We build transport, welding and inspection robots to order, each for a single customer with different equipment on top.
We need a tracked, battery-driven robot chassis that we can build the same way every time.

1. Carry 1500 kg on a flat top. The equipment is fitted from above: on each diagonal, 251 mm from the centre, a 16 mm dowel with an M20 screw 36 mm to either side. One of the four places has no dowel. Leave at least 280 mm open in the middle for its cables.
2. At most 2.0 m long, 1.55 m wide and 450 mm to the top; at most 700 kg.
3. Straddle cable ramps 45 mm high.
4. Reach 4.5 km/h on the level with full load. Climb a 10 degree ramp laden and 28 degrees empty, and hold there if power fails. Turn on the spot, laden, on dry concrete.
5. 48 V battery on board, 4 kW of drive power, and 3 km laden on a level floor per charge.
6. IP54. It works in yards with rain, mud and grit.
7. Radio control, with a stop button on the chassis. Loss of supply must also stop it.
8. A dead chassis must be towable. Battery and electrics must be reachable with the equipment in place, and tracks changeable at the customer's with hand tools.
9. 60 a year, in ones and twos. Cost to make, with battery: 16,000 euros. We won't pay for large tools.
10. Our shop mills, turns, welds, and cuts and folds plate. Within reach are foundries, a forge, moulders for plastic and rubber, spring and gear makers, stampers, extruders, hardeners, platers and coaters.

---

I start with the weight. I aim at 580 kg for the chassis, so laden it is 2080 kg, or 20.4 kN. On uneven ground two opposite corners can carry all of it, 10.2 kN each.

The hardest drive case is the turn on the spot. With 1424 mm of track on the ground, track centres 1185 mm apart and friction of 0.7, each track must push 0.7 × 20.4 × 1424 / (4 × 1185) = 4.3 kN against sideways drag, plus 0.5 kN of rolling drag. At the sprocket's working radius of 146 mm that is about 700 N m a side. The laden 10 degree ramp needs only half of that.

**Fitting everything under a low top**

The 450 mm limit settles the layout. A battery 150 mm high laid on the cross members would lift the top to about 550 mm. So battery and electrics hang in a box between the tracks, its floor 112 mm above the ground, and the top stays at 400 mm.

Each motor lies in line with its sprocket. Turned fore and aft on a bevel gearbox, a motor 351 mm long with brake and cap would reach some 450 mm forward of the sprocket's axis, and the box's rear wall stands 412 mm ahead of it. In line, the two leave 242 mm between their ends, enough for a duct to a service panel at the back.

The deck is S355 plate, 20 mm thick and 1010 mm square, with a 322 mm opening. The closed box below leaves no way to hold nuts, so the deck itself is tapped M20, with a full diameter of thread. A 10 mm plate would save 74 kg but give half that thread, or need welded nuts that pull it out of flat. Ten M10 screws go into blind holes from below. The deck is plasma-cut, then drilled, tapped and reamed.

Two cross members carry it, boxes 80 mm wide and 83 mm high of 5 mm plate, with webs and chords of S355MC under a cap of S235. The payload bends each with 3.68 kN × 415 mm; over 35 cm³ that is 44 MPa. Their legs slope down inside the track loops to the track frames, which are folded channels 155 mm wide. A leg ending on a channel's roof would bend it: 10.2 kN × 145 / 8 on a strip 144 mm wide and 5 mm thick gives about 310 MPa, above yield. So each leg is welded to the inner wall, and to a 6 mm saddle that runs over the roof and down the outer wall. Both walls then take the load.

At 60 a year this frame is mostly cut, folded and welded plate. It needs jigs but no dies, which the cost aim asks for.

**Driving the sprockets**

I buy a 48 V, 2 kW servo motor for each side, rated 28 N m, and a 30:1 hub drive made for rubber tracks. Designing our own gearbox for 120 a year can't meet the cost. With about 90% efficiency, 28 × 30 gives 750 N m, against the 700 needed. The hub drive is rated 1000 N m and its bearings 25 kN radial, against 17.9 kN when a stone fully compresses the track's recoil spring. Peak torque ahead at the same moment makes it 24.7 kN, and a corner's ground load on top of that would exceed the rating.

Hub drive and motor plate clamp a 20 mm steel ear between them. Eight M12 screws at 25 kN each, with friction of 0.12 on a 102 mm radius, hold 2.4 kN m. The track pulls 87.5 mm to the side of the ear's middle. At 17.9 kN the bare ear would see about 185 MPa and toe the sprocket by a quarter of a degree, so two gussets and an end wall box it to the frame.

The sprocket has ten teeth, cut from C45 plate. At 1000 N m a tooth takes 6.8 kN; 14 mm above a root of 25 × 18 mm that is 51 MPa. Bending is easy; contact with the track's steel bars isn't. I mill the flanks square and induction-harden them, with a round gullet at each root that also lets grit out.

At 98 rpm and 919 mm of track per turn, the chassis runs at 5.4 km/h. A spring-applied 32 N m brake on each motor gives 960 N m at the sprocket. A cap on the hub drive, turned over, pushes the sun gear out of mesh for towing.

**Keeping the track tight**

The track is a stock rubber one, 200 mm wide with 41 steel bars. Moulding our own would mean a large tool.

The idler needs some give, or a stone caught in the track overloads everything. A plain spring would also give way when driving astern: 1000 N m pulls 6.8 kN in each strand, 13.7 kN on the idler. So I cage the spring at 14.5 kN with an M16 screw. It moves only under more than that, for 20 mm, and ends at 17.9 kN. Its wire then sees 8 × 17,900 × 60 / (π × 15³) = 810 MPa, which calls for hardened, preset spring steel. Two nuts on an M20 rod shift the whole pack 15 mm forward as the track stretches, or 45 mm back to change it, which frees 90 mm of track.

Five bottom rollers a side, 150 mm across, and the idlers run on pairs of sealed 6206 bearings. If one corner's 10.2 kN lands on one roller, spread over both its rims, each bearing gets 5.1 kN. An idler's bearing gets 9 kN at full recoil, or 10.3 with that corner's load as well. Straight ahead, both are under the static rating of 11.2 kN. In a turn with all of that corner on an idler, the side push of 0.7 × 10.2 kN, 128 mm below its axis, adds 12.7 kN on bearings 72 mm apart, which passes the rating. So does the same push on a roller: 113 mm below its axis, it adds 9.6 kN to the 5.1 on bearings 84 mm apart. Rollers and idlers are sand-cast in ductile iron, with 2 degrees of draft, then turned; from bar, most of the metal would be swarf. Their shafts are C45, hardened and ground.

Each upper run lies on two pairs of small turned steel rollers. Polyethylene shoes over the legs catch it when it sags.

**Box, cables and stopping**

The box is folded and welded from 2 mm steel, with a 4 mm rear wall that carries the duct, and a raised rim for the lid so that water runs off. It hangs on eight M8 screws. Lowered 20 mm on a pallet truck, its lid screws pass 2 mm under the front cross member, and it comes out forwards with the equipment still on top.

Inside are a 60 Ah iron-phosphate battery, two servo drives, braking resistors, the safety relay, the controller and the radio receiver. The stop button's two contacts open the relay, which drops the contactor and closes the brakes. Loss of the 24 V supply closes them too. The motors' power cables make a full turn of 86 mm radius behind the box, so a plug can be drawn without a sharp bend. No cable crosses a moving joint.

Assembly runs: weld and coat the frame; fit the tensioners, idlers, rollers and shoes; then hub drives, sprockets and motors; lay on the tracks and tension them; bolt on the deck; run in the tested box; plug in the motors and fit the hood.

**Check against the brief**

1. Payload and interface: pattern met, opening 322 mm. Strength is missed in a turn, and otherwise to be tested. With the load on one diagonal I estimate up to 200 MPa at the inner side of the legs. This is the tightest place in the frame. S235 would leave a factor of 1.18, too little on unsprung rollers, where 1.5 is usual, so the cross members' webs, chords and leg backs are of S355MC, which gives 355 / 200 = 1.78 when driving straight. In a turn, a side push of 0.7 × 10.2 = 7.1 kN at the ground can double the bending there, with 7.1 kN × 297 mm on top of 10.2 kN × 210 mm; at about 400 MPa that is too much for 5 mm even of this steel, so the thickness has still to be worked out for it, and the model still has 5 mm. Stronger steel doesn't make welds last longer, so their fatigue has still to be worked out.
2. Size: met. 1793 mm long with the idler fully forward, 1385 wide, 400 high. Mass: 580 kg is my aim, but a first sum of the pieces comes to about 640. Both are under 700; to be weighed.
3. Ramps: met. The lowest points between the tracks are the motor plates, 52 mm up. That leaves 7 mm with new tracks, so they must be changed before their lugs have worn by that much.
4. Speed: met, 5.4 km/h; at 5% drag that takes 1.5 kW at the tracks. Ramps: torque is met, with about 330 N m a side laden and 210 empty. The brakes hold 13 kN against 3.5. Grip at 28 degrees needs friction above 0.53, to be tested when wet. The turn on the spot has only 50 N m in hand at rated torque, or 30 if the chassis weighs 640 kg, with 1000 for short peaks; to be tested on the roughest floor.
5. Supply and power: met, 48 V and 2 × 2 kW. Range: 3 km takes about 1.2 kWh of 2.9 at 5% drag; to be tested.
6. IP54: to be tested.
7. Radio and stop: the receiver, stop button and spring-applied brakes are there. The hand transmitter is still to be chosen, and the stopping distance to be tested.
8. Towing: missed in part. The hub drives release, but the frame has no towing eye; and with the gears out of mesh the chassis has no brakes, so it needs a rigid bar. Pinned in a single eye, the bar would swing until it met a track: free tracks roll straight on against 1 kN of drag, while turning the chassis takes about 7 kN sideways at the eye. So before the design is released, the front cross member must get two eyes side by side above the box, and the chassis its own drawbar, pinned to both, coupled before the gears are taken out of mesh and left on until they are back in. Eyes and drawbar have to be worked out for the laden ramp and for dragging the tracks round a bend. The model doesn't have them yet. Service: met, as the box comes out under the equipment; if welding tolerances eat the 2 mm at the cross member, a usual pallet truck, 85 mm high, can lower it 7 mm more. Track change: 90 mm of slack should let a track be levered off sideways; to be tested.
9. Cost: not costed, so 16,000 euros isn't shown; suppliers' prices and our shop's hours have still to be summed. Bought hub drives, a stock track and folded plate without dies serve it.

Three more points stay open. The hub drives' bearings can pass their rating if a stone, peak torque and a corner's load meet, and so can the idlers' and bottom rollers' in a turn with one corner's whole load on one of them. So before release the hub drives need stronger bearings or a longer, softer recoil spring with the same preload, and the idlers and rollers need bigger bearings; the model has none of this yet. The bottom rollers have no springs, so shocks reach the equipment; what it can stand must be asked of the buyer. And at peak torque the sprocket's flanks see, by my estimate, about what their hardened skin endures, so I treat sprockets as wearing parts; that stress, and how long they last, must be worked out before the first are cut.

design.py (build123d, millimetres) builds the pieces and their assembly, and ends with product, the parts list, where each made piece names the folder of its shop programs. Its other words: bodies: what moves as one, the first standing still; joins: how the copies of a body hold; joints: a tree, each at 0 in the pose drawn; stops: copies that meet at the end of a range; couples: gears, screws, belts and cables; rolls: how it runs on the floor; springs: their two ends; cables: drawn only; order: each copy with the way it comes from, and how far; show: about six seconds of the product at work; along: threaded on before the wire is fixed; carries: the load of its use; yearly: how many are made in a year; spec: the ratings, loads, sizes and flows of such a product; drives: what moves each axis; tools: tool points with their payload. Part 1 of 3:

FILE: design.py
"""Tracked robot chassis for 1500 kg: a steel deck on two rubber tracks, each driven by a 48 V servo motor."""
import math

from build123d import *


SIDES = (-1, 1)
UP = (Align.CENTER, Align.CENTER, Align.MIN)
DOWN = (Align.CENTER, Align.CENTER, Align.MAX)
LEAD_IN = 1  # chamfer on seats, spigots and shaft ends
ROOT_R = 0.8  # radius at the shoulders of hardened pieces
FIT = 0.06  # play of a spigot in its bore
BORE_GRIP, SHAFT_PLAY = 0.02, 0.014  # a ball bearing is tight in its wheel, N7, and slides on the standing shaft, g6
AXLE_PLAY = 0.5  # a roller's shaft is so much shorter than its gap; its screws draw the walls in

# Running gear
WIDTH, HEIGHT = 1385, 400
AXLE_Y, AXLE_Z = 712, 177  # the sprocket behind, the idler as far in front
TRACK_W = 200
TRACK_X = (WIDTH - TRACK_W) / 2
TRACK_INNER_R, TRACK_EDGE_R, TRACK_BACK_R = 139, 153, 160  # as it lies round a wheel
TRACK_CROWN_W = 132
BARS, TEETH = 41, 10
BAR_PITCH = 4 * AXLE_Y / (BARS - TEETH)
CORD_R = TEETH * BAR_PITCH / (2 * math.pi)
WINDOW_W, WINDOW_L = 23, 31
LUGS, LUG_FIRST_Y = 51, -665
LUG_FROM, LUG_KNEE, LUG_TO = 21, 36, 96  # from the track's middle
LUG_WIDE, LUG_NARROW, LUG_ROOT_R, LUG_DRAFT, LUG_EDGE = 35, 20, 148, 7, 2
HORN_X, HORN_W, HORN_H, HORN_ROOT, HORN_TIP = 23, 20, 22, 44, 22

# Deck
DECK, DECK_T, DECK_CORNER, OPENING = 1010, 20, 5, 322
DECK_Z = HEIGHT - DECK_T
PAYLOAD_R, PAYLOAD_PITCH = 251, 36
PAYLOAD_SCREW, PAYLOAD_DOWEL = 20, 16  # each group's outer holes, of core 17.5, are tapped M20, and its middle one is reamed H7
KEYED_GROUP = 315  # the group of holes at this angle has no middle one
STIFFENER, STIFFENER_T, STIFFENER_X, STIFFENER_GAUGE = 50, 5, 250, 30  # angle 50 x 50 x 5
DECK_SCREW_YS = (-360, -180, 0, 180, 360)
DECK_TAP, DECK_DRILL = 13.5, 16  # depths of the blind M10 holes

# Track frames
PLATE, PLATE_R = 5, 6  # frame plate and its inside bend radius
FRAME_W, FRAME_LOW, FRAME_TOP = 155, 94, 237
FRAME_IN = FRAME_W - 2 * PLATE
FRAME_X = TRACK_X - FRAME_W / 2
FRAME_NOSE_Y, FRAME_ROOF_Y, FRAME_END_Y, FRAME_RISE_Y = -778, -750, 548, -505
NOSE_LOW, NOSE_TOP, NOSE_R = 126, 216, 25
FORK_HOLES, FORK_HOLE = [(y, 132) for y in (-641, -568, -546)], 7
CHEEK_T, CHEEK_END_Y, CHEEK_LAND, CHEEK_CLEAR = 6, -490, 6, 10  # doubles each wall of the fork; land for its weld, and gap to the first roller
ROOF_SLOT_W, ROOF_SLOT_Y = 36, -528  # the idler stands through the roof
SERVICE_Z, SERVICE_L, SERVICE_H = 164, 56, 96  # window at the adjuster, in which a spanner swings 44 degrees
THRUST_T, THRUST_Y, THRUST_LOW, THRUST_CORNER = 12, -165, 98, 8
EAR_T, EAR_R, EAR_TOP = 20, 118, 222
GUSSET_T, GUSSET_ZS, GUSSET_ROOT, GUSSET_TIP, END_WALL_Y = 8, (100, 212), 58, 8, 537  # they box the ear to the frame

# Cross members
FACE_Y, BEAM_DEPTH, BEAM_LOW = 502, 80, 297
BEAM_TOP = DECK_Z - PLATE
BEAM_IN = BEAM_DEPTH - 2 * PLATE
SHOULDER_X, KNEE_Z, LEG_ANGLE, KNEE_ANGLE = 440, 292, 60, 9
ARCH_X, ARCH_R, ARCH_ANGLE, FOOT_Z = 382, 20, 51, 169
KNEE_X = SHOULDER_X + (BEAM_TOP - KNEE_Z) / math.tan(math.radians(LEG_ANGLE))
# Each leg straddles its track frame on a saddle, so that both walls take its load and the roof isn't bent
SADDLE_T, SADDLE_R, SADDLE_L, SADDLE_LOW, SADDLE_LAND = 6, 10, 144, 168, 6  # the land is for its weld beside the idler's slot
SADDLE_X, SADDLE_TOP = FRAME_W / 2 + SADDLE_T, FRAME_TOP + SADDLE_T
LEG_END_X, LEG_END_Z, TOE_Z, TOE_PLAY = 692, 276, 180, 1
LEVEL_X = KNEE_X + (KNEE_Z - LEG_END_Z) / math.tan(math.radians(KNEE_ANGLE))
TOE_X, TOE_OUT_X = TRACK_X + SADDLE_X + TOE_PLAY, TRACK_X + SADDLE_X + PLATE
FOOT_X = ARCH_X + (BEAM_LOW - FOOT_Z) / math.tan(math.radians(ARCH_ANGLE))
UPPER_ROW = [(162 * k, 353) for k in range(-2, 3)]  # M5
LOWER_ROW, LOWER_HOLE = [(203 * (k - 1.5), 308) for k in range(4)], 7
LEG_HOLES, LEG_HOLE = [(s * 432, 287) for s in SIDES], 5
LEG_DRAINS, LEG_DRAIN = [(s * 502, 0) for s in SIDES], 8  # under each foot: what gets in by the webs' holes runs out here
NUT_PLATE, NUT_PLATE_HOLE = (20, 50, 10), 11  # carries the box; and the hole under it in the chord
BEAM_Y = FACE_Y - BEAM_DEPTH / 2

# Bottom rollers and idlers, on ball bearings 6206 (30 x 62 x 16)
ROLLER_D, ROLLER_W = 150, 130
ROLLER_YS = (-470, -265, -60, 180, 420)
ROLLER_Z = AXLE_Z - TRACK_INNER_R + ROLLER_D / 2
ROLLER_GAP, ROLLER_WAIST, ROLLER_RIM, ROLLER_WEB, ROLLER_CONE = 84, 72, 8, 7, 4  # the recoil spring passes 5 above the waist
IDLER_W, IDLER_RIM, IDLER_WEB = 20, 15, 10
HUB_D, ROLLER_HUB, IDLER_HUB = 76, 124, 112  # diameter and lengths
BALL_BORE, BALL_OD, BALL_W = 30, 62, 16
CLIP_T, CLIP_GROOVE_D, CLIP_GROOVE_W = 2, 65, 2.15  # DIN 472 62 x 2
WHEEL_SEAL_W, WHEEL_SEAL_IN, CLIP_IN = 7, 1, 12  # the seal's back and the bearing's face lie so far inside the hub
SHAFT_COLLAR = 36
ROLLER_SCREW, ROLLER_HOLE, ROLLER_WASHER, ROLLER_WASHER_T = 16, 17, 30, 3
IDLER_SCREW, IDLER_HOLE, IDLER_WASHER, IDLER_WASHER_T = 12, 13, 37, 3  # the washers overlap the slots, so that both walls take a side load
SHAFT_HOLES = {ROLLER_SCREW: (14, 26, 31), IDLER_SCREW: (10.2, 29, 34)}  # tap drill, thread's depth, hole's depth
DRAFT = math.tan(math.radians(2))  # of the sand castings

# Carrier rollers, in pairs outside the guide horns, on ball bearings 6203 (17 x 40 x 12)
CARRIER_YS = (-180, 265)
CARRIER_X, CARRIER_D, CARRIER_W, CARRIER_SHOULDER = 56, 72, 22, 34
CARRIER_Z = AXLE_Z + TRACK_INNER_R - CARRIER_D / 2
SMALL_BORE, SMALL_OD, SMALL_W = 17, 40, 12
SMALL_CLIP_T, SMALL_GROOVE_D, SMALL_GROOVE_W = 1.75, 42.5, 1.85  # DIN 472 40 x 1.75
BRACKET_T, BRACKET_L, BRACKET_R, BRACKET_HOLE = 12, 70, 14, 10.5
BUSH_D, BUSH_L, BUSH_SPIGOT, SHIELD_D, SHIELD_T = 22, 9, 5.5, 46, 3  # the bushes' flanges keep mud off the bearings' seals
SPACER_D, SPACER_WALL = 16, 2.5
SPACER_L = CARRIER_X - SMALL_W / 2 - BUSH_L - BRACKET_T / 2

# Shoes, a pair over each leg in the carrier rollers' lanes. However slack the track, they keep its horns 11 above the leg; change them when worn by 6
SHOE_W, SHOE_FLAT, SHOE_RAMP, SHOE_R, SHOE_DROP = 20, 70, 10, 5, 2  # a taut track passes SHOE_DROP above them
SHOE_ARCH, SHOE_WELD_ROOM = 45, 6
SHOE_SCREW, SHOE_SCREW_Y, SHOE_COUNTERBORE, SHOE_GRIP, SHOE_WASHER_T = 6, 59, 13, 38, 1.6
SHOE_H = AXLE_Z + TRACK_INNER_R - SHOE_DROP - SADDLE_TOP

# Tensioners. A screw cages the spring, whose preload is above the 13.7 kN that peak torque astern puts on the idler: it gives way only to a stone
RECOIL = 20  # too little for the track to ride over the teeth
TAKE_UP, SET_BACK = 15, 45  # the adjuster moves the caged spring and the idler forward as the track stretches, and back to change the track
KEY_FRONT, KEY_BACK, KEY_H, KEY_T, KEY_PLAY, KEY_R = 22, 62, 28, 12, 1, 4  # from the idler's axis
KEY_PIN, KEY_PIN_AT, PIN_GRIP, PIN_HOLE = 10, 46, 0.02, 10.2  # tight in the key, free in the yoke
ARM_T, ARM_H, ARM_L, YOKE_T, YOKE_LOW, YOKE_TOP = 8, 60, 145, 20, 186, 222
# The idler's shaft lies in forks of the yoke, which take the track's pull, and its spigots in bores of the keys, which take the ground's load; the screws only clamp
FORK_W, FORK_MOUTH = BALL_BORE + 0.1, 38
JIG_HOLE, JIG_HOLE_AT = 8, (115, 18)  # holds a yoke arm for milling and welding
SPIGOT_D, SPIGOT_L, KEY_BORE_DEEP, KEY_BORE_EDGE, SPIGOT_WAY = 20, 6, 6.5, 0.6, 22  # the way is the gap in each cheek by which a spigot goes in
YOKE_W = FRAME_IN - 2 * CHEEK_T - KEY_PLAY
SPRING_Z, SPRING_D, SPRING_WIRE, SPRING_COILS, SPRING_L, SPRING_FREE = 192, 75, 15, 14, 305, 390  # 14.5 kN as caged, 17.9 kN at full recoil
ROD_D, ROD_SPIGOT, ROD_BORE, ROD_LIP = 43, 32, 25, 12  # rod and sleeve centre the spring over its whole length
SEAT_D, SEAT_T, SLEEVE_L = 70, 10, 145
ROD_L = SPRING_L - SLEEVE_L - RECOIL  # at full recoil the guide rod meets the seat's sleeve
CAGE_SCREW, CAGE_SCREW_L, CAGE_HOLE = 16, 60, 17
ADJUSTER, ADJUSTER_L, ADJUSTER_IN = 20, 140, 24  # threaded rod, and how far it is screwed into the seat
SEAT_HOLES = {CAGE_SCREW: (14, 32, 37), ADJUSTER: (17.5, 29, 35)}  # tap drill, thread's depth, hole's depth
YOKE_Y = -AXLE_Y + ARM_L
SPRING_Y = YOKE_Y + YOKE_T
SEAT_Y = SPRING_Y + SPRING_L

# Drives; lengths run outward from the motor's flange face
DRIVE_X, RATIO = 472, -30  # the reducer's case turns against the motor
MOTOR_FLANGE, MOTOR_FLANGE_T, MOTOR_CORNER_D, MOTOR_PCD, MOTOR_WASHER_T = 200, 16, 250, 215, 2.5
MOTOR_W, MOTOR_FLAT, MOTOR_RIBBED, MOTOR_L = 194, 130, 174, 246
MOTOR_GROOVES = ((26, 4, 4), (35, 4, 4), (44, 4, 4), (54, 7, 8))  # place, width, depth
MOTOR_BANDS = ((MOTOR_RIBBED, 15), (MOTOR_L - 10, 10))  # start, width
MOTOR_SPIGOT, MOTOR_SPIGOT_H, MOTOR_SHAFT, MOTOR_SHAFT_L, MOTOR_TAIL = 180, 4, 32, 48, 25  # IEC flange FF215
STATOR_D, STATOR_L, ROTOR_D, JOURNAL_D, END_SHIELD = 166, 130, 104, 40, 26
BRAKE_D, BRAKE_L, BRAKE_FLANGE, BRAKE_DISC_D, BRAKE_DISC_T, BRAKE_HUB, BRAKE_HUB_L = 148, 64, 9, 114, 10, 42, 25
ENCODER_D, ENCODER_L, ENCODER_BORE, CAP_D, CAP_L, CAP_WALL, CAP_PAD, CAP_PAD_W = 58, 26, 15, 176, 105, 3, 94, 126
MOTOR_SOCKETS = {"power": (0, 70, 54), "encoder": (50, 22, 23), "brake": (-50, 22, 12)}  # beside the axis, behind the motor, thread
SOCKET_H, PLUGS = 10, {"power": (63, 100), "encoder": (27, 55), "brake": (18, 42)}  # ring and length
DISC_D, DISC_T = 250, 16
DISC_RECESS, GEAR_SEAT = 4.5, 13
EAR_Z = FRAME_X - DRIVE_X  # the ear's outer face
DISC_END = EAR_Z - EAR_T
# The reducer is a hub drive of the usual 1000 N m size for rubber tracks: its spindle stands, and its case carries the sprocket
GEAR_PILOT, GEAR_PILOT_L, GEAR_FLANGE_D, GEAR_FLANGE_T, GEAR_PCD, GEAR_SCREWS = 165, 36, 226, 18, 204, 8
O_RING_BORE, O_RING_CORD, O_RING_Z, O_RING_GROOVE = 160, 3, 13, (2.4, 4)  # its groove's depth and width
CASE_D, CASE_END, HUB_FLANGE_D, HUB_FLANGE_T, PILOT_D, HUB_PCD, HUB_BOLTS = 156, 196, 200, 18, 160, 180, 10
RELEASE_D, RELEASE_T, RELEASE_PCD, RELEASE_TAP = 64, 4, 46, 10  # turned over, this cap pushes the sun out of mesh, and the chassis can be towed
SPROCKET_W, SPROCKET_RECESS, SPROCKET_RECESS_D, TOOTH_R, TOOTH_ROOT, TOOTH_TIP = 18, 2, 204, 156, 25, 12
TOOTH_KNEE, GULLET_AT, GULLET_R = 144, 137, 5  # the flanks are milled square and hardened; a gullet rounds each root and lets grit out
SPROCKET_Z = TRACK_X - SPROCKET_W / 2 - DRIVE_X
HUB_SEAT_Z = SPROCKET_Z + SPROCKET_RECESS

# Hood over the motors
SHEET, SHEET_R = 2, 2
HOOD_TOP, HOOD_X, HOOD_ANGLE, HOOD_BEVEL_X, HOOD_WING_X, HOOD_TRIM_X = 338, 349, 52, 402, 463, 396
HOOD_END_Y, HOOD_WING_Y, HOOD_CORNER, HOOD_FLANGE_TOP = 786, 624, 8, 365
HOOD_LIP = 40
HOOD_WING_Z = HOOD_TOP - (HOOD_BEVEL_X - HOOD_X) * math.tan(math.radians(HOOD_ANGLE))
HOOD_HOLES, HOOD_HOLE = [(s * x, 543) for s in SIDES for x in (124, 225)], 6

# Box
BOX_W, BOX_LOW = 668, 112
BOX_L, BACK_T = 802, 4  # the back wall is thicker, as it alone carries the duct and the service panel
BOX_BACK_Y = BOX_L - FACE_Y
BOX_IN_W, BOX_IN_L, FLOOR_Z = BOX_W - 2 * SHEET, BOX_L - SHEET - BACK_T, BOX_LOW + SHEET
BOX_MID_Y = SHEET + BOX_IN_L / 2 - FACE_Y
RAIL_W, RAIL_H, RAIL_R, RAIL_SCREW_X = 36, 48, 5, 353
RAIL_SCREW_YS = (-15, 15)  # from the middle of a cross member
# The lid laps over a raised rim of angle, whose flanges point outward: water runs off it, and its screws lie outside the seal
LEDGE_W, LEDGE_T, LEDGE_Z, GASKET_T, LID_Z = 20, 3, 308, 3, 310
HATCH_FRONT_Y, BOX_TOP_Z = -393, 290  # a fixed strip closes the box under the front cross member
HATCH_W, HATCH_L = BOX_IN_W - 2 * LEDGE_T, BOX_BACK_Y - BACK_T - LEDGE_T - HATCH_FRONT_Y
HATCH_Y = HATCH_FRONT_Y + HATCH_L / 2
LID_T, LID_SKIRT, LID_PLAY, LID_GAUGE = 2, 11, 2, 12  # fingers lift it by the rear skirt
LID_SPACER, LID_SPACER_BORE = 8, 5.3  # spacers limit the gasket's squeeze to a third
LID_SIDE_YS, LID_END_XS = [160 * k for k in range(-2, 3)], [190 * (k - 1.5) for k in range(4)]
DRAINS, DRAIN_D = [(s * 314, 293.5) for s in SIDES], 3
VENTS, VENT_D = [(-58, 203), (58, 203), (-47, 173), (0, 173), (47, 173)], 5
MEMBRANE, MEMBRANE_Z = (136, 48, 1), 188
PANEL_X, PANEL_Z, PANEL_W, PANEL_H, PANEL_T, PANEL_R = 203, 226, 229, 67, 3, 5
PANEL_SEAL_T, PANEL_SEAL_SQUEEZE = 1, 0.2
SEATED = PANEL_SEAL_T - PANEL_SEAL_SQUEEZE  # the panel, and all that passes through a wall, stands on a seal
PANEL_Y = -FACE_Y - SEATED - PANEL_T
PANEL_SCREWS = [(107 * i, 25.5 * j) for i in (-1, 0, 1) for j in SIDES]
DISPLAY_X, DISPLAY_W, DISPLAY_H = -59.5, 63, 35  # places on the panel are from its middle
DISPLAY_RIM, DISPLAY_DEEP = 4, 18
RESET_X, RESET_D, POWER_X, POWER_D, STOP_X, STOP_D = 0, 19, 37, 22, 83, 22
STOP_HEAD, STOP_RISE, STOP_RING = 34, 23, 23
CONTROLS_CUT = (44, 120, 33)  # middle, length and height of the cut-out behind the buttons
BUTTON_DEEP, STOP_DEEP = 37, 47
SOCKET_X, SOCKET_W, SOCKET_RISE, SOCKET_DIMPLE = -283, 31, 13, 7
SOCKET_D, SOCKET_DEEP = 22, 24

# Service panel, on a duct that leads from the box to the hood's rear edge
DUCT, DUCT_R, DUCT_Z, DUCT_END_Y = (150, 100), 4, 182, 735
DUCT_FLANGE, DUCT_SCREWS = (186, 136), [(84 * i, 59 * j) for i in (-1, 0, 1) for j in SIDES]
REAR_Y = DUCT_END_Y + PLATE + SEATED + PANEL_T
ISOLATOR_AT, ISOLATOR_D, ISOLATOR_DEEP = (30, 0), 50, 40  # places are from its middle
OUTLET_AT, SMALL_FUSE_AT, FITTING_D, OUTLET_DEEP, SMALL_FUSE_DEEP = (-45, -25), (-24, 30), 16, 15, 40
AERIAL_AT, AERIAL_D = (-58, 20), 6

# Inside the box and on its back wall
BATTERY, BATTERY_Y = (480, 260, 150), -255
HANDLE_L, HANDLE_OUT, HANDLE_D = 104, 35, 10  # one at each end of the battery
MAT_T, TRAY_H = 3, 25
PAD, PAD_GAP = (40, 18, 5), 3.5  # foam pads round and on the battery, and the gap that they are squeezed into
BATTERY_Z = FLOOR_Z + SHEET + MAT_T
STRAP_Z = BATTERY_Z + BATTERY[2] + PAD_GAP
POLE_X, POLE_Z, POLE_L, CHARGE_Y, DATA_X = 40, 230, 12, BATTERY_Y - 113, -181
STRAP_W, STRAP_FOOT, STRAP_YS = 40, 32, (BATTERY_Y - 80, BATTERY_Y + 80)
STRAP_X = BATTERY[0] / 2 + PAD_GAP + 2 * SHEET
STRAP_STUD_X = STRAP_X + 20
BASE, BASE_Y = (640, 350, 8), 75
BASE_TOP = FLOOR_Z + BASE[2]
BASE_STUDS = [(x, BASE_Y + s * 163) for x in (-305, 0, 305) for s in SIDES]
STUD_D, STUD_HOLE, FOOT_T = 6, 7, 4
# place on the equipment plate, body, and screw holes of each unit
SERVO_X, SERVO_Y, SERVO, SERVO_FEET = 215, 150, (180, 140, 70), [(i * 98, j * 55) for i in SIDES for j in SIDES]
DUMP_X, DUMP_Y, DUMP, DUMP_FEET = 200, 42, (200, 60, 30), [(s * 110, 0) for s in SIDES]
CONTACTOR_AT, CONTACTOR, CONTACTOR_FEET = (30, 150), (54, 54, 62), [(0, s * 34) for s in SIDES]
FUSE_AT, FUSE, FUSE_FEET = (-POLE_X, 0), (36, 90, 20), [(0, s * 53) for s in SIDES]
BAR_AT, BAR, BAR_FEET = (POLE_X, -10), (30, 90, 20), [(0, s * 53) for s in SIDES]
RELAY_AT, RELAY, RELAY_FEET = (225, -88), (100, 22.5, 120), [(s * 57, 0) for s in SIDES]
RESISTOR_AT, RESISTOR, RESISTOR_FEET = (103, -30), (50, 20, 16), [(s * 32, 0) for s in SIDES]
DIODE_AT, DIODE, DIODE_FEET = (103, -72), (36, 24, 16), [(s * 25, 0) for s in SIDES]
CONVERTER_AT, CONVERTER, CONVERTER_FEET = (215, -32), (100, 75, 32), [(s * 58, 0) for s in SIDES]
RECEIVER_AT, RECEIVER, RECEIVER_FEET = (-275, -35), (36, 56, 18), [(0, s * 35) for s in SIDES]
POST_D, POST_H, POST_PITCH = 8, 14, 30
BOARD_AT, BOARD, STANDOFF_H = (-165, -42), (150, 90, 1.6), 10
BOARD_HOLES, BOARD_HOLE = [(i * 70, j * 40) for i in (-1, 0, 1) for j in SIDES], 3.2
BOARD_Z = BASE_TOP + STANDOFF_H
HEADERS = {"supply": (-54, 34), "contactor": (-35, 34), "left brake": (-16, 34), "right brake": (16, 34), "left drive": (36, 34), "right drive": (55, 34),
           "receiver": (-54, -34), "display": (-35, -34), "battery": (-16, -34), "safety": (20, -34), "payload": (50, -34)}
GLANDS = {"power": (SERVO_X, 160, 40, 27), "encoder": (130, 200, 16, 7), "brake": (295, 235, 16, 7)}  # x, z, thread, cable
GLAND_THREAD_L = 15  # the long series, for the back wall
# Each motor cable lies in a full turn behind the box, held by one clip; with that off, its plug is drawn and the turn only opens
LOOP_R, LOOP_Z = 86, 205
CLIP_X, CLIP_W, CLIP_WALL, CLIP_TAB, CLIP_TAB_T = 272, 15, 3, 28, 1.6
CLIP_R = GLANDS["power"][3] / 2 + CLIP_WALL
CLIP_STUDS = [(s * CLIP_X, LOOP_Z - CLIP_TAB) for s in SIDES]
SCREW_PLAY = {3: 3.4, 4: 4.5, 5: 5.5, 6: 6.6, 8: 9, 10: 11, 12: 13.5, 20: 22}  # ISO 273 clearance holes
CLINCH_HOLE, CLINCH_L, CLINCH_TAP = 5.4, 10, 7


def circle_of(pcd, count, start=0):
    return [(pcd / 2 * math.cos(math.radians(start + 360 * k / count)), pcd / 2 * math.sin(math.radians(start + 360 * k / count))) for k in range(count)]


def mirrored(half):
    """An outline that is symmetric about its upright axis, from its right half."""
    return [*half, *((-x, *rest) for x, *rest in reversed(half))]


def both_ends(half):
    """A profile (r, z) that is the same at both ends, from its upper half."""
    return [*((r, -z, *rest) for r, z, *rest in reversed(half)), *half]


def outline(points, plane=Plane.XZ):
    """A sketch through corners (u, v), or (u, v, radius) where they are rounded."""
    corners = [p[:2] for p in points]
    if sum(a[0] * b[1] - a[1] * b[0] for a, b in zip(corners, corners[1:] + corners[:1])) < 0:
        corners.reverse()
    with BuildSketch(plane) as sketch:
        Polygon(*corners, align=None)
        for u, v, radius in (p for p in points if len(p) == 3):
            fillet(sketch.vertices().sort_by_distance((u, v, 0))[0], radius)
    return sketch.sketch


def folded(line, t, r, plane=Plane.XZ):
    """The section of bent sheet: line is one face, and the metal lies t to its left."""
    points = [Vector(*p) for p in line]
    ways = [(b - a).normalized() for a, b in zip(points, points[1:])]
    near, far = [], []
    for p, a, b in zip(points, ways[:1] + ways, ways + ways[-1:]):
        q = p + Vector(-a.Y - b.Y, a.X + b.X) * (t / (1 + a.dot(b)))
        turn = a.cross(b).Z
        radii = [(), ()] if abs(turn) < 1e-6 else [(r + t,), (r,)] if turn > 0 else [(r,), (r + t,)]
        near.append((p.X, p.Y, *radii[0]))
        far.append((q.X, q.Y, *radii[1]))
    return outline(near + far[::-1], plane)


def drill_point(d):
    return d / 2 / math.tan(math.radians(70))


# ---------------------------------------------------------------- deck and frame
DECK_SCREWS = [(s * (STIFFENER_X + STIFFENER_GAUGE), y) for s in SIDES for y in DECK_SCREW_YS]


def payload_holes():
    """Place and diameter of the holes by which a payload is doweled and screwed down from above."""
    holes = []
    for angle in (45, 135, 225, 315):
        for k in (-1, 0, 1):
            if k or angle != KEYED_GROUP:
                spot = Vector(PAYLOAD_R, k * PAYLOAD_PITCH).rotate(Axis.Z, angle)
                holes.append((spot.X, spot.Y, PAYLOAD_SCREW if k else PAYLOAD_DOWEL))
    return holes


def make_deck():
    with BuildPart() as deck:
        with BuildSketch():
            RectangleRounded(DECK, DECK, DECK_CORNER)
            Circle(OPENING / 2, mode=Mode.SUBTRACT)
            for x, y, d in payload_holes():
                with Locations((x, y)):
                    Circle(d / 2, mode=Mode.SUBTRACT)
        extrude(amount=DECK_T)
        with Locations(DECK_SCREWS):
            Cylinder(10 / 2, DECK_TAP, align=UP, mode=Mode.SUBTRACT)
            Cylinder(8.5 / 2, DECK_DRILL, align=UP, mode=Mode.SUBTRACT)
    return deck.part


STIFFENER_L = 2 * (FACE_Y - BEAM_DEPTH)


def make_deck_stiffener():
    """Along z, its heel on the axis; the leg along x takes the screws."""
    with BuildPart() as angle:
        with BuildSketch():
            Rectangle(STIFFENER, STIFFENER_T, align=Align.MIN)
            Rectangle(STIFFENER_T, STIFFENER, align=Align.MIN)
        extrude(amount=STIFFENER_L / 2, both=True)
        with BuildSketch(Plane.XZ):
            with Locations([(STIFFENER_GAUGE, y) for y in DECK_SCREW_YS]):
                Circle(SCREW_PLAY[10] / 2)
        extrude(amount=-STIFFENER_T, mode=Mode.SUBTRACT)
    return angle.part


def make_cross_web():
    """Flat on XY, its y being the height above the floor."""
    bend = PLATE_R + PLATE
    half = [(SHOULDER_X, BEAM_TOP), (KNEE_X, KNEE_Z, PLATE_R), (LEVEL_X, LEG_END_Z, PLATE_R), (LEG_END_X, LEG_END_Z, bend), (TOE_OUT_X, TOE_Z),
            (TOE_X, TOE_Z), (TOE_X, SADDLE_TOP, SADDLE_R + SADDLE_T), (FRAME_X + bend, SADDLE_TOP), (FRAME_X + bend, FRAME_TOP),
            (FRAME_X, FRAME_TOP, bend - 1), (FRAME_X, FOOT_Z), (FOOT_X, FOOT_Z, bend), (ARCH_X, BEAM_LOW, ARCH_R)]
    with BuildPart() as web:
        extrude(outline(mirrored(half), Plane.XY), PLATE)
        for spots, d in ((UPPER_ROW, 5), (LOWER_ROW, LOWER_HOLE), (LEG_HOLES, LEG_HOLE)):
            with Locations(spots):
                Hole(d / 2)
    return web.part


def make_cross_cap():
    with BuildPart() as cap:
        Box(2 * SHOULDER_X, BEAM_DEPTH, PLATE, align=UP)
    return cap.part


RAIL_SCREWS = [(s * RAIL_SCREW_X, y) for s in SIDES for y in RAIL_SCREW_YS]


def make_cross_chord():
    """The underside of a cross member, from one track frame to the other."""
    line = mirrored([(-FRAME_X, FOOT_Z), (-FOOT_X, FOOT_Z), (-ARCH_X, BEAM_LOW)])
    with BuildPart() as chord:
        extrude(folded(line, PLATE, PLATE_R), BEAM_IN / 2, both=True)
        with Locations([(x, y, BEAM_LOW + PLATE) for x, y in RAIL_SCREWS]):
            Hole(NUT_PLATE_HOLE / 2, PLATE)
        with Locations([(x, y, FOOT_Z + PLATE) for x, y in LEG_DRAINS]):
            Hole(LEG_DRAIN / 2, PLATE)
    return chord.part


def make_nut_plate():
    with BuildPart() as plate:
        Box(*NUT_PLATE, align=UP)
        with Locations([(0, y) for y in RAIL_SCREW_YS]):
            Hole(8 / 2)
    return plate.part


def make_leg_back():
    """Closes a leg from the cap, over the track frame and down to the saddle's flank."""
    line = [(TOE_OUT_X, TOE_Z), (LEG_END_X, LEG_END_Z), (LEVEL_X, LEG_END_Z), (KNEE_X, KNEE_Z), (SHOULDER_X, BEAM_TOP)]
    with BuildPart() as back:
        extrude(folded(line, PLATE, PLATE_R), BEAM_IN / 2, both=True)
    return back.part


SHOE_SCREWS = [(i * CARRIER_X, j * SHOE_SCREW_Y) for i in SIDES for j in SIDES]


def make_leg_saddle():
    """Lies on the track frame's roof and down its outer wall, toward +x, and is welded all round."""
    line = [(SADDLE_X, SADDLE_LOW), (SADDLE_X, SADDLE_TOP), (PLATE_R + PLATE - FRAME_W / 2, SADDLE_TOP)]
    with BuildPart() as saddle:
        extrude(folded(line, SADDLE_T, SADDLE_R), SADDLE_L / 2, both=True)
        with Locations([(0, s * (ROOF_SLOT_Y + BEAM_Y - ROOF_SLOT_W / 2), SADDLE_TOP) for s in SIDES]):
            Hole(ROOF_SLOT_W / 2 + SADDLE_LAND, SADDLE_T)
        with Locations([(x, y, SADDLE_TOP) for x, y in SHOE_SCREWS]):
            Hole(SHOE_SCREW / 2, SADDLE_T)
    return saddle.part


def shoe_outline():
    """Flat on XY, its y being the height above the saddle: a bridge over the leg, with a ramp at each end."""
    end, foot = SADDLE_L / 2, BEAM_DEPTH / 2 + SHOE_WELD_ROOM
    ramp = (end - SHOE_FLAT / 2) * math.tan(math.radians(SHOE_RAMP))
    return outline(mirrored([(SHOE_FLAT / 2, SHOE_H, 50), (end, SHOE_H - ramp, SHOE_R), (end, 0), (foot, 0), (foot, SHOE_ARCH, SHOE_R)]), Plane.XY)


def make_track_shoe():
    with BuildPart() as shoe:
        extrude(shoe_outline(), SHOE_W / 2, both=True)
        with Locations([Location((s * SHOE_SCREW_Y, SHOE_H, 0), (-90, 0, 0)) for s in SIDES]):
            CounterBoreHole(SCREW_PLAY[SHOE_SCREW] / 2, SHOE_COUNTERBORE / 2, SHOE_H - SHOE_GRIP)
    return shoe.part


KEY_L = KEY_FRONT + KEY_BACK
SLOT_Y, SLOT_L = -AXLE_Y + (KEY_BACK + SET_BACK - KEY_FRONT - TAKE_UP) / 2, KEY_L + SET_BACK + TAKE_UP


def fork_cutouts(holes):
    """The keys' slot, and the holes by which a cheek is pinned to its wall for welding."""
    with BuildSketch(Plane.YZ) as cutouts:
        with Locations((SLOT_Y, AXLE_Z)):
            RectangleRounded(SLOT_L, KEY_H + KEY_PLAY, KEY_R - 1)
        with Locations(holes):
            Circle(FORK_HOLE / 2)
    return cutouts.sketch


def make_track_frame():
    """An upturned channel, forked at the front for the idler, whose keys slide in its walls."""
    bend_z = FRAME_TOP - PLATE_R - PLATE
    wall = [(FRAME_END_Y, FRAME_LOW), (FRAME_END_Y, bend_z), (FRAME_ROOF_Y, bend_z), (FRAME_ROOF_Y, NOSE_TOP), (FRAME_NOSE_Y, NOSE_TOP, NOSE_R),
            (FRAME_NOSE_Y, NOSE_LOW, NOSE_R), (FRAME_RISE_Y, FRAME_LOW)]
    with BuildPart() as frame:
        for x in (-FRAME_W / 2, FRAME_IN / 2):
            extrude(outline(wall, Plane.YZ.offset(x)), PLATE)
        roof = mirrored([(FRAME_W / 2, EAR_TOP), (FRAME_W / 2, FRAME_TOP)])
        extrude(folded(roof, PLATE, PLATE_R, Plane.XZ.offset(-FRAME_END_Y)), FRAME_END_Y - FRAME_ROOF_Y)
        extrude(fork_cutouts(FORK_HOLES), FRAME_W, both=True, mode=Mode.SUBTRACT)
        with BuildSketch(Plane.YZ):
            with Locations([(y, ROLLER_Z) for y in ROLLER_YS]):
                Circle(ROLLER_HOLE / 2)
            with Locations((THRUST_Y, SERVICE_Z)):
                RectangleRounded(SERVICE_L, SERVICE_H, 10)
        extrude(amount=FRAME_W, both=True, mode=Mode.SUBTRACT)
        with BuildSketch(Plane.XY.offset(FRAME_TOP)):
            with Locations((0, FRAME_ROOF_Y)):
                SlotOverall(2 * (ROOF_SLOT_Y - FRAME_ROOF_Y), ROOF_SLOT_W, rotation=90)
        extrude(amount=-PLATE, mode=Mode.SUBTRACT)
    return frame.part


def make_fork_cheek():
    """Lies inside a wall of the fork, and is welded all round. Its slot is open to the front."""
    front, top, r = FRAME_NOSE_Y + CHEEK_LAND, NOSE_TOP - CHEEK_LAND, NOSE_R - CHEEK_LAND
    with BuildPart() as cheek:
        extrude(outline([(CHEEK_END_Y, top), (front, top, r), (front, NOSE_LOW + CHEEK_LAND, r), (FRAME_RISE_Y, FRAME_LOW + CHEEK_LAND), (CHEEK_END_Y, ROLLER_Z)], Plane.YZ), CHEEK_T)
        with BuildSketch(Plane.YZ):
            with Locations((ROLLER_YS[0], ROLLER_Z)):
                Circle(ROLLER_D / 2 + CHEEK_CLEAR)
            with Locations((front, AXLE_Z)):
                Rectangle(2 * (-AXLE_Y - front), SPIGOT_WAY)
        extrude(amount=CHEEK_T, mode=Mode.SUBTRACT)
        extrude(fork_cutouts(FORK_HOLES[:2]), CHEEK_T, mode=Mode.SUBTRACT)
    return cheek.part


def make_thrust_wall():
    """The adjuster passes through it, with a nut on each side."""
    top = FRAME_TOP - PLATE
    with BuildPart() as wall:
        extrude(outline(mirrored([(FRAME_IN / 2, THRUST_LOW), (FRAME_IN / 2, top - THRUST_CORNER), (FRAME_IN / 2 - THRUST_CORNER, top)]), Plane.XY), THRUST_T)
        with Locations((0, SPRING_Z)):
            Hole(SCREW_PLAY[ADJUSTER] / 2)
    return wall.part


def make_ear_gusset():
    """Flat on XY, x running outward from the ear's face: it spans the channel, and reaches out along the ear."""
    tip_y = FRAME_END_Y + GUSSET_ROOT - GUSSET_TIP
    with BuildPart() as gusset:
        extrude(outline([(PLATE, FACE_Y), (PLATE + FRAME_IN, FACE_Y), (PLATE + FRAME_IN, FRAME_END_Y), (GUSSET_ROOT, FRAME_END_Y, 20), (GUSSET_TIP, tip_y), (0, tip_y),
                         (0, FRAME_END_Y), (PLATE, FRAME_END_Y)], Plane.XY), GUSSET_T)
    return gusset.part


def make_end_wall():
    """Stands between the gussets."""
    low, top = GUSSET_ZS[0] + GUSSET_T, GUSSET_ZS[1]
    with BuildPart() as wall:
        extrude(outline(mirrored([(FRAME_IN / 2, low), (FRAME_IN / 2, top)]), Plane.XY), PLATE)
    return wall.part


GEAR_HOLES = circle_of(GEAR_PCD, GEAR_SCREWS, 180 / GEAR_SCREWS)


def make_drive_ear():
    """Flat on XY about the sprocket's axis; its root points to -x."""
    root = FACE_Y - AXLE_Y
    corners = [Vector(root, FRAME_LOW - AXLE_Z), Vector(root, EAR_TOP - AXLE_Z)]
    touch = [c.normalized().rotate(Axis.Z, s * math.degrees(math.acos(EAR_R / c.length))) * EAR_R for c, s in zip(corners, (1, -1))]
    with BuildPart() as ear:
        with BuildSketch():
            with BuildLine():
                Polyline(touch[1], corners[1], corners[0], touch[0])
                ThreePointArc(touch[0], (EAR_R, 0), touch[1])
            make_face()
        extrude(amount=EAR_T)
        Hole(GEAR_PILOT / 2)
        chamfer(ear.edges().filter_by(GeomType.CIRCLE).filter_by(lambda e: abs(e.radius - GEAR_PILOT / 2) < 0.01), LEAD_IN)
        with Locations(GEAR_HOLES):
            Hole(SCREW_PLAY[12] / 2)
    return ear.part


def make_carrier_bracket():
    """Flat on XY about the rollers' axis; it stands on the roof, in the lane between the guide horns."""
    foot = Vector(BRACKET_L / 2, FRAME_TOP - CARRIER_Z)
    touch = foot.normalized().rotate(Axis.Z, math.degrees(math.acos(BRACKET_R / foot.length))) * BRACKET_R
    with BuildPart() as bracket:
        with BuildSketch():
            with BuildLine():
                Polyline((-touch.X, touch.Y), (-foot.X, foot.Y), foot, touch)
                ThreePointArc(touch, (0, BRACKET_R), (-touch.X, touch.Y))
            make_face()
        extrude(amount=BRACKET_T)
        Hole(BRACKET_HOLE / 2)
    return bracket.part


# ---------------------------------------------------------------- track
def on_track(s, r):
    """The place that lies s along the loop of radius r from the middle of the upper run; z points out of the loop."""
    run, turn = 2 * AXLE_Y, math.pi * r
    half, s = divmod((s + AXLE_Y) % (2 * (run + turn)), run + turn)
    place = Pos(0, s - AXLE_Y, 0) if s < run else Pos(0, AXLE_Y, 0) * Rot(-math.degrees((s - run) / r), 0, 0)
    return Rot(180 * half, 0, 0) * place


def track_lugs():
    """One pair."""
    top = both_ends([(LUG_FROM, LUG_WIDE / 2), (LUG_KNEE, LUG_WIDE / 2), (LUG_TO, LUG_NARROW / 2)])
    with BuildPart() as lugs:
        extrude(outline(top, Plane.XY.offset(AXLE_Z)), LUG_ROOT_R - AXLE_Z, taper=-LUG_DRAFT)
        chamfer(lugs.faces().sort_by(Axis.Z)[-1].edges(), LUG_EDGE)
        mirror(about=Plane.YZ)
    return lugs.part


def track_horns():
    """The two guide horns of one steel bar."""
    tip = TRACK_INNER_R - HORN_H
    with BuildPart() as horns:
        extrude(outline(mirrored([(HORN_ROOT / 2, TRACK_INNER_R + 2), (HORN_TIP / 2, tip)]), Plane.YZ.offset(HORN_X)), HORN_W / 2, both=True)
        mirror(about=Plane.YZ)
    return horns.part


def make_track():
    section = mirrored([(TRACK_W / 2, TRACK_INNER_R), (TRACK_W / 2, TRACK_EDGE_R), (TRACK_CROWN_W / 2, TRACK_BACK_R)])
    with BuildPart() as track:
        for half in (Rot(0, 0, 0), Rot(180, 0, 0)):
            end = Plane(half * Plane.XZ.offset(AXLE_Y).location)
            extrude(outline(section, end), -2 * AXLE_Y)
            revolve(outline(section, end), Axis(end.origin, (1, 0, 0)), 180)
        with Locations([on_track(LUG_FIRST_Y + k * (4 * AXLE_Y + 2 * math.pi * TRACK_INNER_R) / LUGS, TRACK_INNER_R) for k in range(LUGS)]):
            add(track_lugs())
        with Locations([on_track(k * BAR_PITCH, CORD_R) for k in range(BARS)]):
            add(track_horns())
        with Locations([on_track((k + 0.5) * BAR_PITCH, CORD_R) * Pos(0, 0, CORD_R) for k in range(BARS)]):
            Box(WINDOW_W, WINDOW_L, 2 * HORN_H, mode=Mode.SUBTRACT)
    return track.part


# ---------------------------------------------------------------- wheels; turned pieces are profiles (r, z) about z
def clip_at(hub):
    """The outer face of a bearing, from the middle of a hub of that length."""
    return hub / 2 - CLIP_IN


def hub_bore(hub):
    """The mouth at the upper end. The bore runs right through; circlips hold the bearings against the shaft's collar."""
    r = (BALL_OD - BORE_GRIP) / 2
    return [(r, hub / 2 - LEAD_IN), (r + LEAD_IN, hub / 2)]


def roller_outside():
    """The upper half, from the waist over the tread to the hub's end."""
    inner, outer, r, hub = ROLLER_GAP / 2, ROLLER_W / 2, ROLLER_D / 2, HUB_D / 2
    web, lean = inner + ROLLER_WEB, DRAFT * (outer - inner - ROLLER_WEB)
    return [(ROLLER_WAIST / 2, inner - ROLLER_CONE, 4), (r - 2, inner), (r, inner + 2), (r, outer - 2), (r - 2, outer),
            (r - ROLLER_RIM + lean, outer), (r - ROLLER_RIM, web, 4), (hub + lean, web - ROLLER_CONE, 4), (hub, ROLLER_HUB / 2)]


def idler_outside():
    """The upper half, from the tread to the hub's end."""
    rim, r = TRACK_INNER_R - IDLER_RIM, TRACK_INNER_R
    return [(r, IDLER_W / 2 - 2), (r - 2, IDLER_W / 2), (rim, IDLER_W / 2), (rim - 5, IDLER_WEB / 2, 6),
            (HUB_D / 2 + DRAFT * (IDLER_HUB - IDLER_WEB) / 2, IDLER_WEB / 2, 6), (HUB_D / 2, IDLER_HUB / 2)]


def wheel_section(outside, bore):
    return outline(both_ends([*outside, *reversed(bore)]))


def make_wheel(outside, hub):
    with BuildPart() as wheel:
        revolve(wheel_section(outside, hub_bore(hub)), Axis.Z)
        with Locations([(0, 0, s * (clip_at(hub) + CLIP_GROOVE_W / 2)) for s in SIDES]):
            Cylinder(CLIP_GROOVE_D / 2, CLIP_GROOVE_W, mode=Mode.SUBTRACT)
    return wheel.part


def make_bottom_roller():
    return make_wheel(roller_outside(), ROLLER_HUB)


def make_idler():
    return make_wheel(idler_outside(), IDLER_HUB)


ROLLER_SHAFT_L = FRAME_IN - AXLE_PLAY


def shaft_outside(length, hub):
    """The upper half, from the end to the collar."""
    r, collar = (BALL_BORE - SHAFT_PLAY) / 2, clip_at(hub) - BALL_W
    return [(r - LEAD_IN, length / 2), (r, length / 2 - 2 * LEAD_IN), (r, collar, ROOT_R), (SHAFT_COLLAR / 2, collar)]


def idler_shaft_outside():
    """The upper half: a spigot stands beyond the shoulder that the key is drawn against."""
    r, shoulder = (SPIGOT_D - FIT) / 2, YOKE_W / 2
    return [(r - LEAD_IN / 2, shoulder + SPIGOT_L), (r, shoulder + SPIGOT_L - LEAD_IN / 2), (r, shoulder, LEAD_IN / 2), *shaft_outside(YOKE_W, IDLER_HUB)]


def blind_thread(screw, hole, face, way):
    """The profile of a tapped hole from its point to its mouth; way is the side, 1 or -1, on which it opens."""
    core, tapped, drilled = hole
    return [(r, face - way * depth) for r, depth in ((0, drilled + drill_point(core)), (core / 2, drilled), (core / 2, tapped), (screw / 2, tapped), (screw / 2, 0))]


def make_wheel_shaft(outside, screw):
    with BuildPart() as shaft:
        revolve(wheel_section(outside[::-1], blind_thread(screw, SHAFT_HOLES[screw], outside[0][1], 1)), Axis.Z)
    return shaft.part


def make_roller_shaft():
    return make_wheel_shaft(shaft_outside(ROLLER_SHAFT_L, ROLLER_HUB), ROLLER_SCREW)


def make_idler_shaft():
    return make_wheel_shaft(idler_shaft_outside(), IDLER_SCREW)


def carrier_outside():
    return both_ends([(CARRIER_D / 2, CARRIER_W / 2 - 2), (CARRIER_D / 2 - 2, CARRIER_W / 2)])


def carrier_bore():
    r, end = (SMALL_OD - BORE_GRIP) / 2, CARRIER_W / 2
    return [(r + LEAD_IN / 2, end), (r, end - LEAD_IN / 2), (r, -SMALL_W / 2), (CARRIER_SHOULDER / 2, -SMALL_W / 2), (CARRIER_SHOULDER / 2, -end)]


def make_carrier_roller():
    with BuildPart() as roller:
        revolve(outline(carrier_outside() + carrier_bore()), Axis.Z)
        with Locations((0, 0, SMALL_W / 2)):
            Cylinder(SMALL_GROOVE_D / 2, SMALL_GROOVE_W, align=UP, mode=Mode.SUBTRACT)
    return roller.part


def bush_outside():
    """From the spigot's tip; the shoulder is at z = 0."""
    r = (SMALL_BORE - FIT / 2) / 2
    return [(r - LEAD_IN / 2, BUSH_SPIGOT), (r, BUSH_SPIGOT - LEAD_IN / 2), (r, 0), (BUSH_D / 2, 0), (BUSH_D / 2, SHIELD_T - BUSH_L), (SHIELD_D / 2, SHIELD_T - BUSH_L), (SHIELD_D / 2, -BUSH_L)]


def make_carrier_bush():
    with BuildPart() as bush:
        revolve(outline([*bush_outside(), (BRACKET_HOLE / 2, -BUSH_L), (BRACKET_HOLE / 2, BUSH_SPIGOT)]), Axis.Z)
    return bush.part


def make_carrier_spacer():
    with BuildPart() as spacer:
        Cylinder(SPACER_D / 2, SPACER_L)
        Hole(SPACER_D / 2 - SPACER_WALL)
    return spacer.part


# ---------------------------------------------------------------- tensioner
def make_yoke_arm(fork=FORK_W, pin=PIN_HOLE):
    """Flat on XY about the idler's axis, forked toward the front; it rises to the spring, clear of the first roller."""
    half = ARM_H / 2
    with BuildPart() as arm:
        extrude(outline([(-half, -half, 6), (KEY_BACK, -half), (ARM_L, YOKE_LOW - AXLE_Z), (ARM_L, YOKE_TOP - AXLE_Z), (KEY_BACK, half), (-half, half, 6),
                         (-half, FORK_MOUTH / 2), (FORK_MOUTH / 2 - half, 0), (-half, -FORK_MOUTH / 2)], Plane.XY), ARM_T)
        with BuildSketch():
            with Locations((-half, 0)):
                SlotCenterToCenter(2 * half, fork)
        extrude(amount=ARM_T, mode=Mode.SUBTRACT)
        with Locations((KEY_PIN_AT, 0)):
            Hole(pin / 2)
        with Locations(JIG_HOLE_AT):
            Hole(JIG_HOLE / 2)
    return arm.part

def make_yoke_back():
    """Flat on XY about the spring's axis. Its ends stand back from the arms' outer faces, for the corner welds."""
    with BuildPart() as back:
        with BuildSketch():
            with Locations((0, (YOKE_LOW + YOKE_TOP) / 2 - SPRING_Z)):
                Rectangle(YOKE_W - ARM_T, YOKE_TOP - YOKE_LOW)
            Circle(SEAT_D / 2)
            Circle(ROD_SPIGOT / 2, mode=Mode.SUBTRACT)
        extrude(amount=YOKE_T)
    return back.part


def rod_outside():
    """From the spigot that is welded in the yoke to the free end; the shoulder is at z = 0."""
    r = (ROD_SPIGOT - 0.4) / 2
    return [(r - LEAD_IN, 4 - YOKE_T), (r, 4 - YOKE_T + LEAD_IN), (r, 0), (ROD_D / 2, 0), (ROD_D / 2, ROD_L - LEAD_IN), (ROD_D / 2 - LEAD_IN, ROD_L)]


def make_guide_rod():
    """Centres the spring. It is hollow: the cage screw's head slides in it, and rests on its lip."""
    side, lip = rod_outside(), ROD_L - ROD_LIP
    with BuildPart() as rod:
        revolve(outline([*side, (CAGE_HOLE / 2, ROD_L), (CAGE_HOLE / 2, lip), (ROD_BORE / 2, lip), (ROD_BORE / 2, side[0][1])]), Axis.Z)
    return rod.part


def seat_outside():
    """From the sleeve's end to the back of the flange; the spring bears at z = 0."""
    return [(ROD_D / 2 - LEAD_IN, SLEEVE_L), (ROD_D / 2, SLEEVE_L - LEAD_IN), (ROD_D / 2, 0), (SEAT_D / 2, 0), (SEAT_D / 2, LEAD_IN - SEAT_T), (SEAT_D / 2 - LEAD_IN, -SEAT_T)]


def make_spring_seat():
    front, back = blind_thread(CAGE_SCREW, SEAT_HOLES[CAGE_SCREW], SLEEVE_L, 1), blind_thread(ADJUSTER, SEAT_HOLES[ADJUSTER], -SEAT_T, -1)
    with BuildPart() as seat:
        revolve(outline([*front, *seat_outside(), *reversed(back)]), Axis.Z)
    return seat.part


def make_recoil_spring():
    with BuildPart() as spring:
        Cylinder(SPRING_D / 2, SPRING_L, align=UP)
        Hole(SPRING_D / 2 - SPRING_WIRE)
    return spring.part


def make_slide_key():
    """Flat on XY about the idler's axis, the face with the shaft's bore at z = 0; its pin keeps it in line with the yoke, and the shaft in the fork."""
    with BuildPart() as key:
        with BuildSketch():
            with Locations(((KEY_BACK - KEY_FRONT) / 2, 0)):
                RectangleRounded(KEY_L, KEY_H, KEY_R)
        extrude(amount=KEY_T)
        Hole(IDLER_HOLE / 2)
        Cylinder(SPIGOT_D / 2, KEY_BORE_DEEP, align=UP, mode=Mode.SUBTRACT)
        chamfer(key.edges().filter_by(GeomType.CIRCLE).group_by(Axis.Z)[0].sort_by(SortBy.RADIUS)[-1], KEY_BORE_EDGE)
        with Locations((KEY_PIN_AT, 0)):
            Hole((KEY_PIN - PIN_GRIP) / 2)
    return key.part


# ---------------------------------------------------------------- drive
MOTOR_HOLES = circle_of(MOTOR_PCD, 4, 45)
HUB_HOLES = circle_of(HUB_PCD, HUB_BOLTS)
RELEASE_HOLES = circle_of(RELEASE_PCD, 2)
COUNTERBORE = 20  # for M12


def disc_outside():
    """From the face that bears on the ear to the motor's side."""
    r = DISC_D / 2
    return [(EAR_R - LEAD_IN, DISC_END), (EAR_R, DISC_END - LEAD_IN), (EAR_R, DISC_T), (r - LEAD_IN, DISC_T), (r, DISC_T - LEAD_IN), (r, LEAD_IN), (r - LEAD_IN, 0)]


def disc_bore():
    recess, r = MOTOR_SPIGOT / 2, GEAR_PILOT / 2
    return [(recess + LEAD_IN, 0), (recess, LEAD_IN), (recess, DISC_RECESS), (r, DISC_RECESS), (r, DISC_END - 2 * LEAD_IN), (r + LEAD_IN, DISC_END)]


def make_motor_plate():
    """Centres the motor on the reducer's pilot; its screws clamp the ear between itself and the reducer's flange."""
    with BuildPart() as plate:
        revolve(outline(disc_outside() + disc_bore()), Axis.Z)
        with Locations(MOTOR_HOLES):
            Hole(12 / 2)
        with Locations(GEAR_HOLES):
            Hole(SCREW_PLAY[12] / 2)
            Cylinder(COUNTERBORE / 2, GEAR_SEAT, align=UP, mode=Mode.SUBTRACT)
    return plate.part


def sprocket_teeth():
    """The toothed rim; the first tooth points along x."""
    tooth = both_ends([(GULLET_AT - GULLET_R, TOOTH_ROOT / 2), (TOOTH_KNEE, TOOTH_ROOT / 2), (TOOTH_R, TOOTH_TIP / 2)])
    with BuildSketch() as teeth:
        Circle(TRACK_INNER_R)
        with PolarLocations(0, TEETH):
            Polygon(*tooth, align=None)
            with Locations([(TOOTH_KNEE, s * (TOOTH_ROOT / 2 + GULLET_R)) for s in SIDES]):
                SlotCenterToCenter(2 * (TOOTH_KNEE - GULLET_AT), 2 * GULLET_R, mode=Mode.SUBTRACT)
    return teeth.sketch


def sprocket_bore():
    """From the outer face: the recess for the screws' heads, the pilot, and the recess that seats on the reducer."""
    half, r = SPROCKET_W / 2, PILOT_D / 2
    seat = half - SPROCKET_RECESS
    side = [(r, seat - LEAD_IN), (r + LEAD_IN, seat), (SPROCKET_RECESS_D / 2, seat, ROOT_R), (SPROCKET_RECESS_D / 2, half)]
    return [(x, SPROCKET_Z + half - z, *rounded) for x, z, *rounded in both_ends(side)]


def make_sprocket():
    with BuildPart() as sprocket:
        with BuildSketch(Plane.XY.offset(SPROCKET_Z)):
            add(sprocket_teeth())
        extrude(amount=SPROCKET_W)
        revolve(outline([(0, SPROCKET_Z + SPROCKET_W), *sprocket_bore(), (0, SPROCKET_Z)]), Axis.Z, mode=Mode.SUBTRACT)
        with Locations(HUB_HOLES):
            Hole(SCREW_PLAY[10] / 2, CASE_END)
    return sprocket.part


# ---------------------------------------------------------------- hood
def make_hood():
    front, back, flat, wing = FACE_Y + SHEET + SHEET_R, HOOD_END_Y - SHEET - SHEET_R, HOOD_X - 4, HOOD_WING_X - HOOD_BEVEL_X - 6
    line = mirrored([(HOOD_WING_X, HOOD_WING_Z), (HOOD_BEVEL_X, HOOD_WING_Z), (HOOD_X, HOOD_TOP)])
    slope = Vector(1, 0, 0).rotate(Axis.Y, HOOD_ANGLE)
    bevel = Plane(origin=(HOOD_X, 0, HOOD_TOP), x_dir=slope, z_dir=slope.cross(Vector(0, 1, 0)))
    trim = (HOOD_TRIM_X - HOOD_X) / slope.X
    with BuildPart() as hood:
        extrude(folded(line, SHEET, SHEET_R, Plane.XZ.offset(-back)), back - front)
        with BuildSketch(bevel) as relief:  # over the motor
            with BuildLine():
                Polyline((trim, AXLE_Y - 30), (trim, HOOD_WING_Y + 14), (trim + 6, HOOD_WING_Y), (trim + 80, HOOD_WING_Y), (trim + 80, HOOD_END_Y), (trim, HOOD_END_Y), (trim, AXLE_Y + 30))
                SagittaArc((trim, AXLE_Y + 30), (trim, AXLE_Y - 30), -5)
            make_face()
        cut = extrude(relief.sketch, 70, both=True, mode=Mode.PRIVATE)
        add([cut, mirror(cut, Plane.YZ, mode=Mode.PRIVATE)], mode=Mode.SUBTRACT)
        fillet(hood.edges().filter_by(Axis.Z).filter_by(lambda e: abs(e.center().X) > HOOD_WING_X - 1 and e.center().Y > front + 1), HOOD_CORNER)
        extrude(folded([(FACE_Y, HOOD_FLANGE_TOP), (FACE_Y, HOOD_TOP - SHEET), (front + 10, HOOD_TOP - SHEET)], SHEET, SHEET_R, Plane.YZ), flat, both=True)
        extrude(folded([(HOOD_END_Y, HOOD_TOP - HOOD_LIP), (HOOD_END_Y, HOOD_TOP), (back - 10, HOOD_TOP)], SHEET, SHEET_R, Plane.YZ), flat, both=True)
        with Locations([(s * (HOOD_WING_X - wing / 2), FACE_Y, HOOD_WING_Z) for s in SIDES]):  # the wings butt on the cross member and prop the hood
            Box(wing, front - FACE_Y, SHEET, align=(Align.CENTER, Align.MIN, Align.MAX))
        with Locations([(x, y, HOOD_TOP) for x, y in HOOD_HOLES]):
            Hole(HOOD_HOLE / 2, SHEET)
        with Locations([Location((x, FACE_Y, z), (90, 0, 0)) for x, z in UPPER_ROW]):
            Hole(SCREW_PLAY[5] / 2, SHEET)
    return hood.part


# ---------------------------------------------------------------- box
STUDS = [(x, y, BASE[2]) for x, y in BASE_STUDS] + [(s * STRAP_STUD_X, y, SHEET) for y in STRAP_YS for s in SIDES]  # place, and what the nut clamps


def make_box_shell():
    with BuildPart() as shell:
        extrude(folded(mirrored([(-BOX_W / 2, BEAM_LOW), (-BOX_W / 2, BOX_LOW)]), SHEET, SHEET_R), BOX_IN_L / 2, both=True)
        with Locations([(x, y - BOX_MID_Y, FLOOR_Z) for x, y, _ in STUDS]):
            Hole(STUD_D / 2, SHEET)
    return shell.part


def box_end():
    """Flat on XY, its y being the height above the floor."""
    with BuildSketch() as end:
        with Locations((0, (BOX_LOW + BEAM_LOW) / 2)):
            RectangleRounded(BOX_W, BEAM_LOW - BOX_LOW, SHEET + SHEET_R)
    return end.sketch


def panel_cutouts(plane):
    middle, length, height = CONTROLS_CUT
    with BuildSketch(plane) as cutouts:
        with Locations((DISPLAY_X, 0)):
            RectangleRounded(DISPLAY_W + 2 * DISPLAY_RIM + 2, DISPLAY_H + 2 * DISPLAY_RIM + 2, 1)
        with Locations((middle, 0)):
            RectangleRounded(length, height, 4)
    return cutouts.sketch


def make_box_front():
    with BuildPart() as front:
        extrude(box_end(), SHEET)
        extrude(panel_cutouts(Plane(origin=(PANEL_X, PANEL_Z, 0))), SHEET, mode=Mode.SUBTRACT)
        for spots, d in (([(PANEL_X + x, PANEL_Z + z) for x, z in PANEL_SCREWS], CLINCH_HOLE), (VENTS, VENT_D), (DRAINS, DRAIN_D), ([(SOCKET_X, PANEL_Z)], SOCKET_D + 0.3)):
            with Locations(spots):
                Hole(d / 2)
    return front.part


def make_box_back():
    with BuildPart() as back:
        extrude(box_end(), BACK_T)
        with BuildSketch():
            with Locations((0, DUCT_Z)):
                RectangleRounded(DUCT[0] - 10, DUCT[1] - 10, 10)
        extrude(amount=BACK_T, mode=Mode.SUBTRACT)
        for x, z, d, _ in GLANDS.values():
            with Locations([(s * x, z) for s in SIDES]):
                Hole((d + 0.3) / 2)
        with Locations(CLIP_STUDS):
            Hole(STUD_D / 2)
    return back.part


def make_box_top():
    """Lies a little below the walls' edges, and drains through the front."""
    with BuildPart() as top:
        Box(BOX_IN_W, HATCH_FRONT_Y - LEDGE_T + FACE_Y - SHEET, SHEET, align=(Align.CENTER, Align.MIN, Align.MIN))
    return top.part
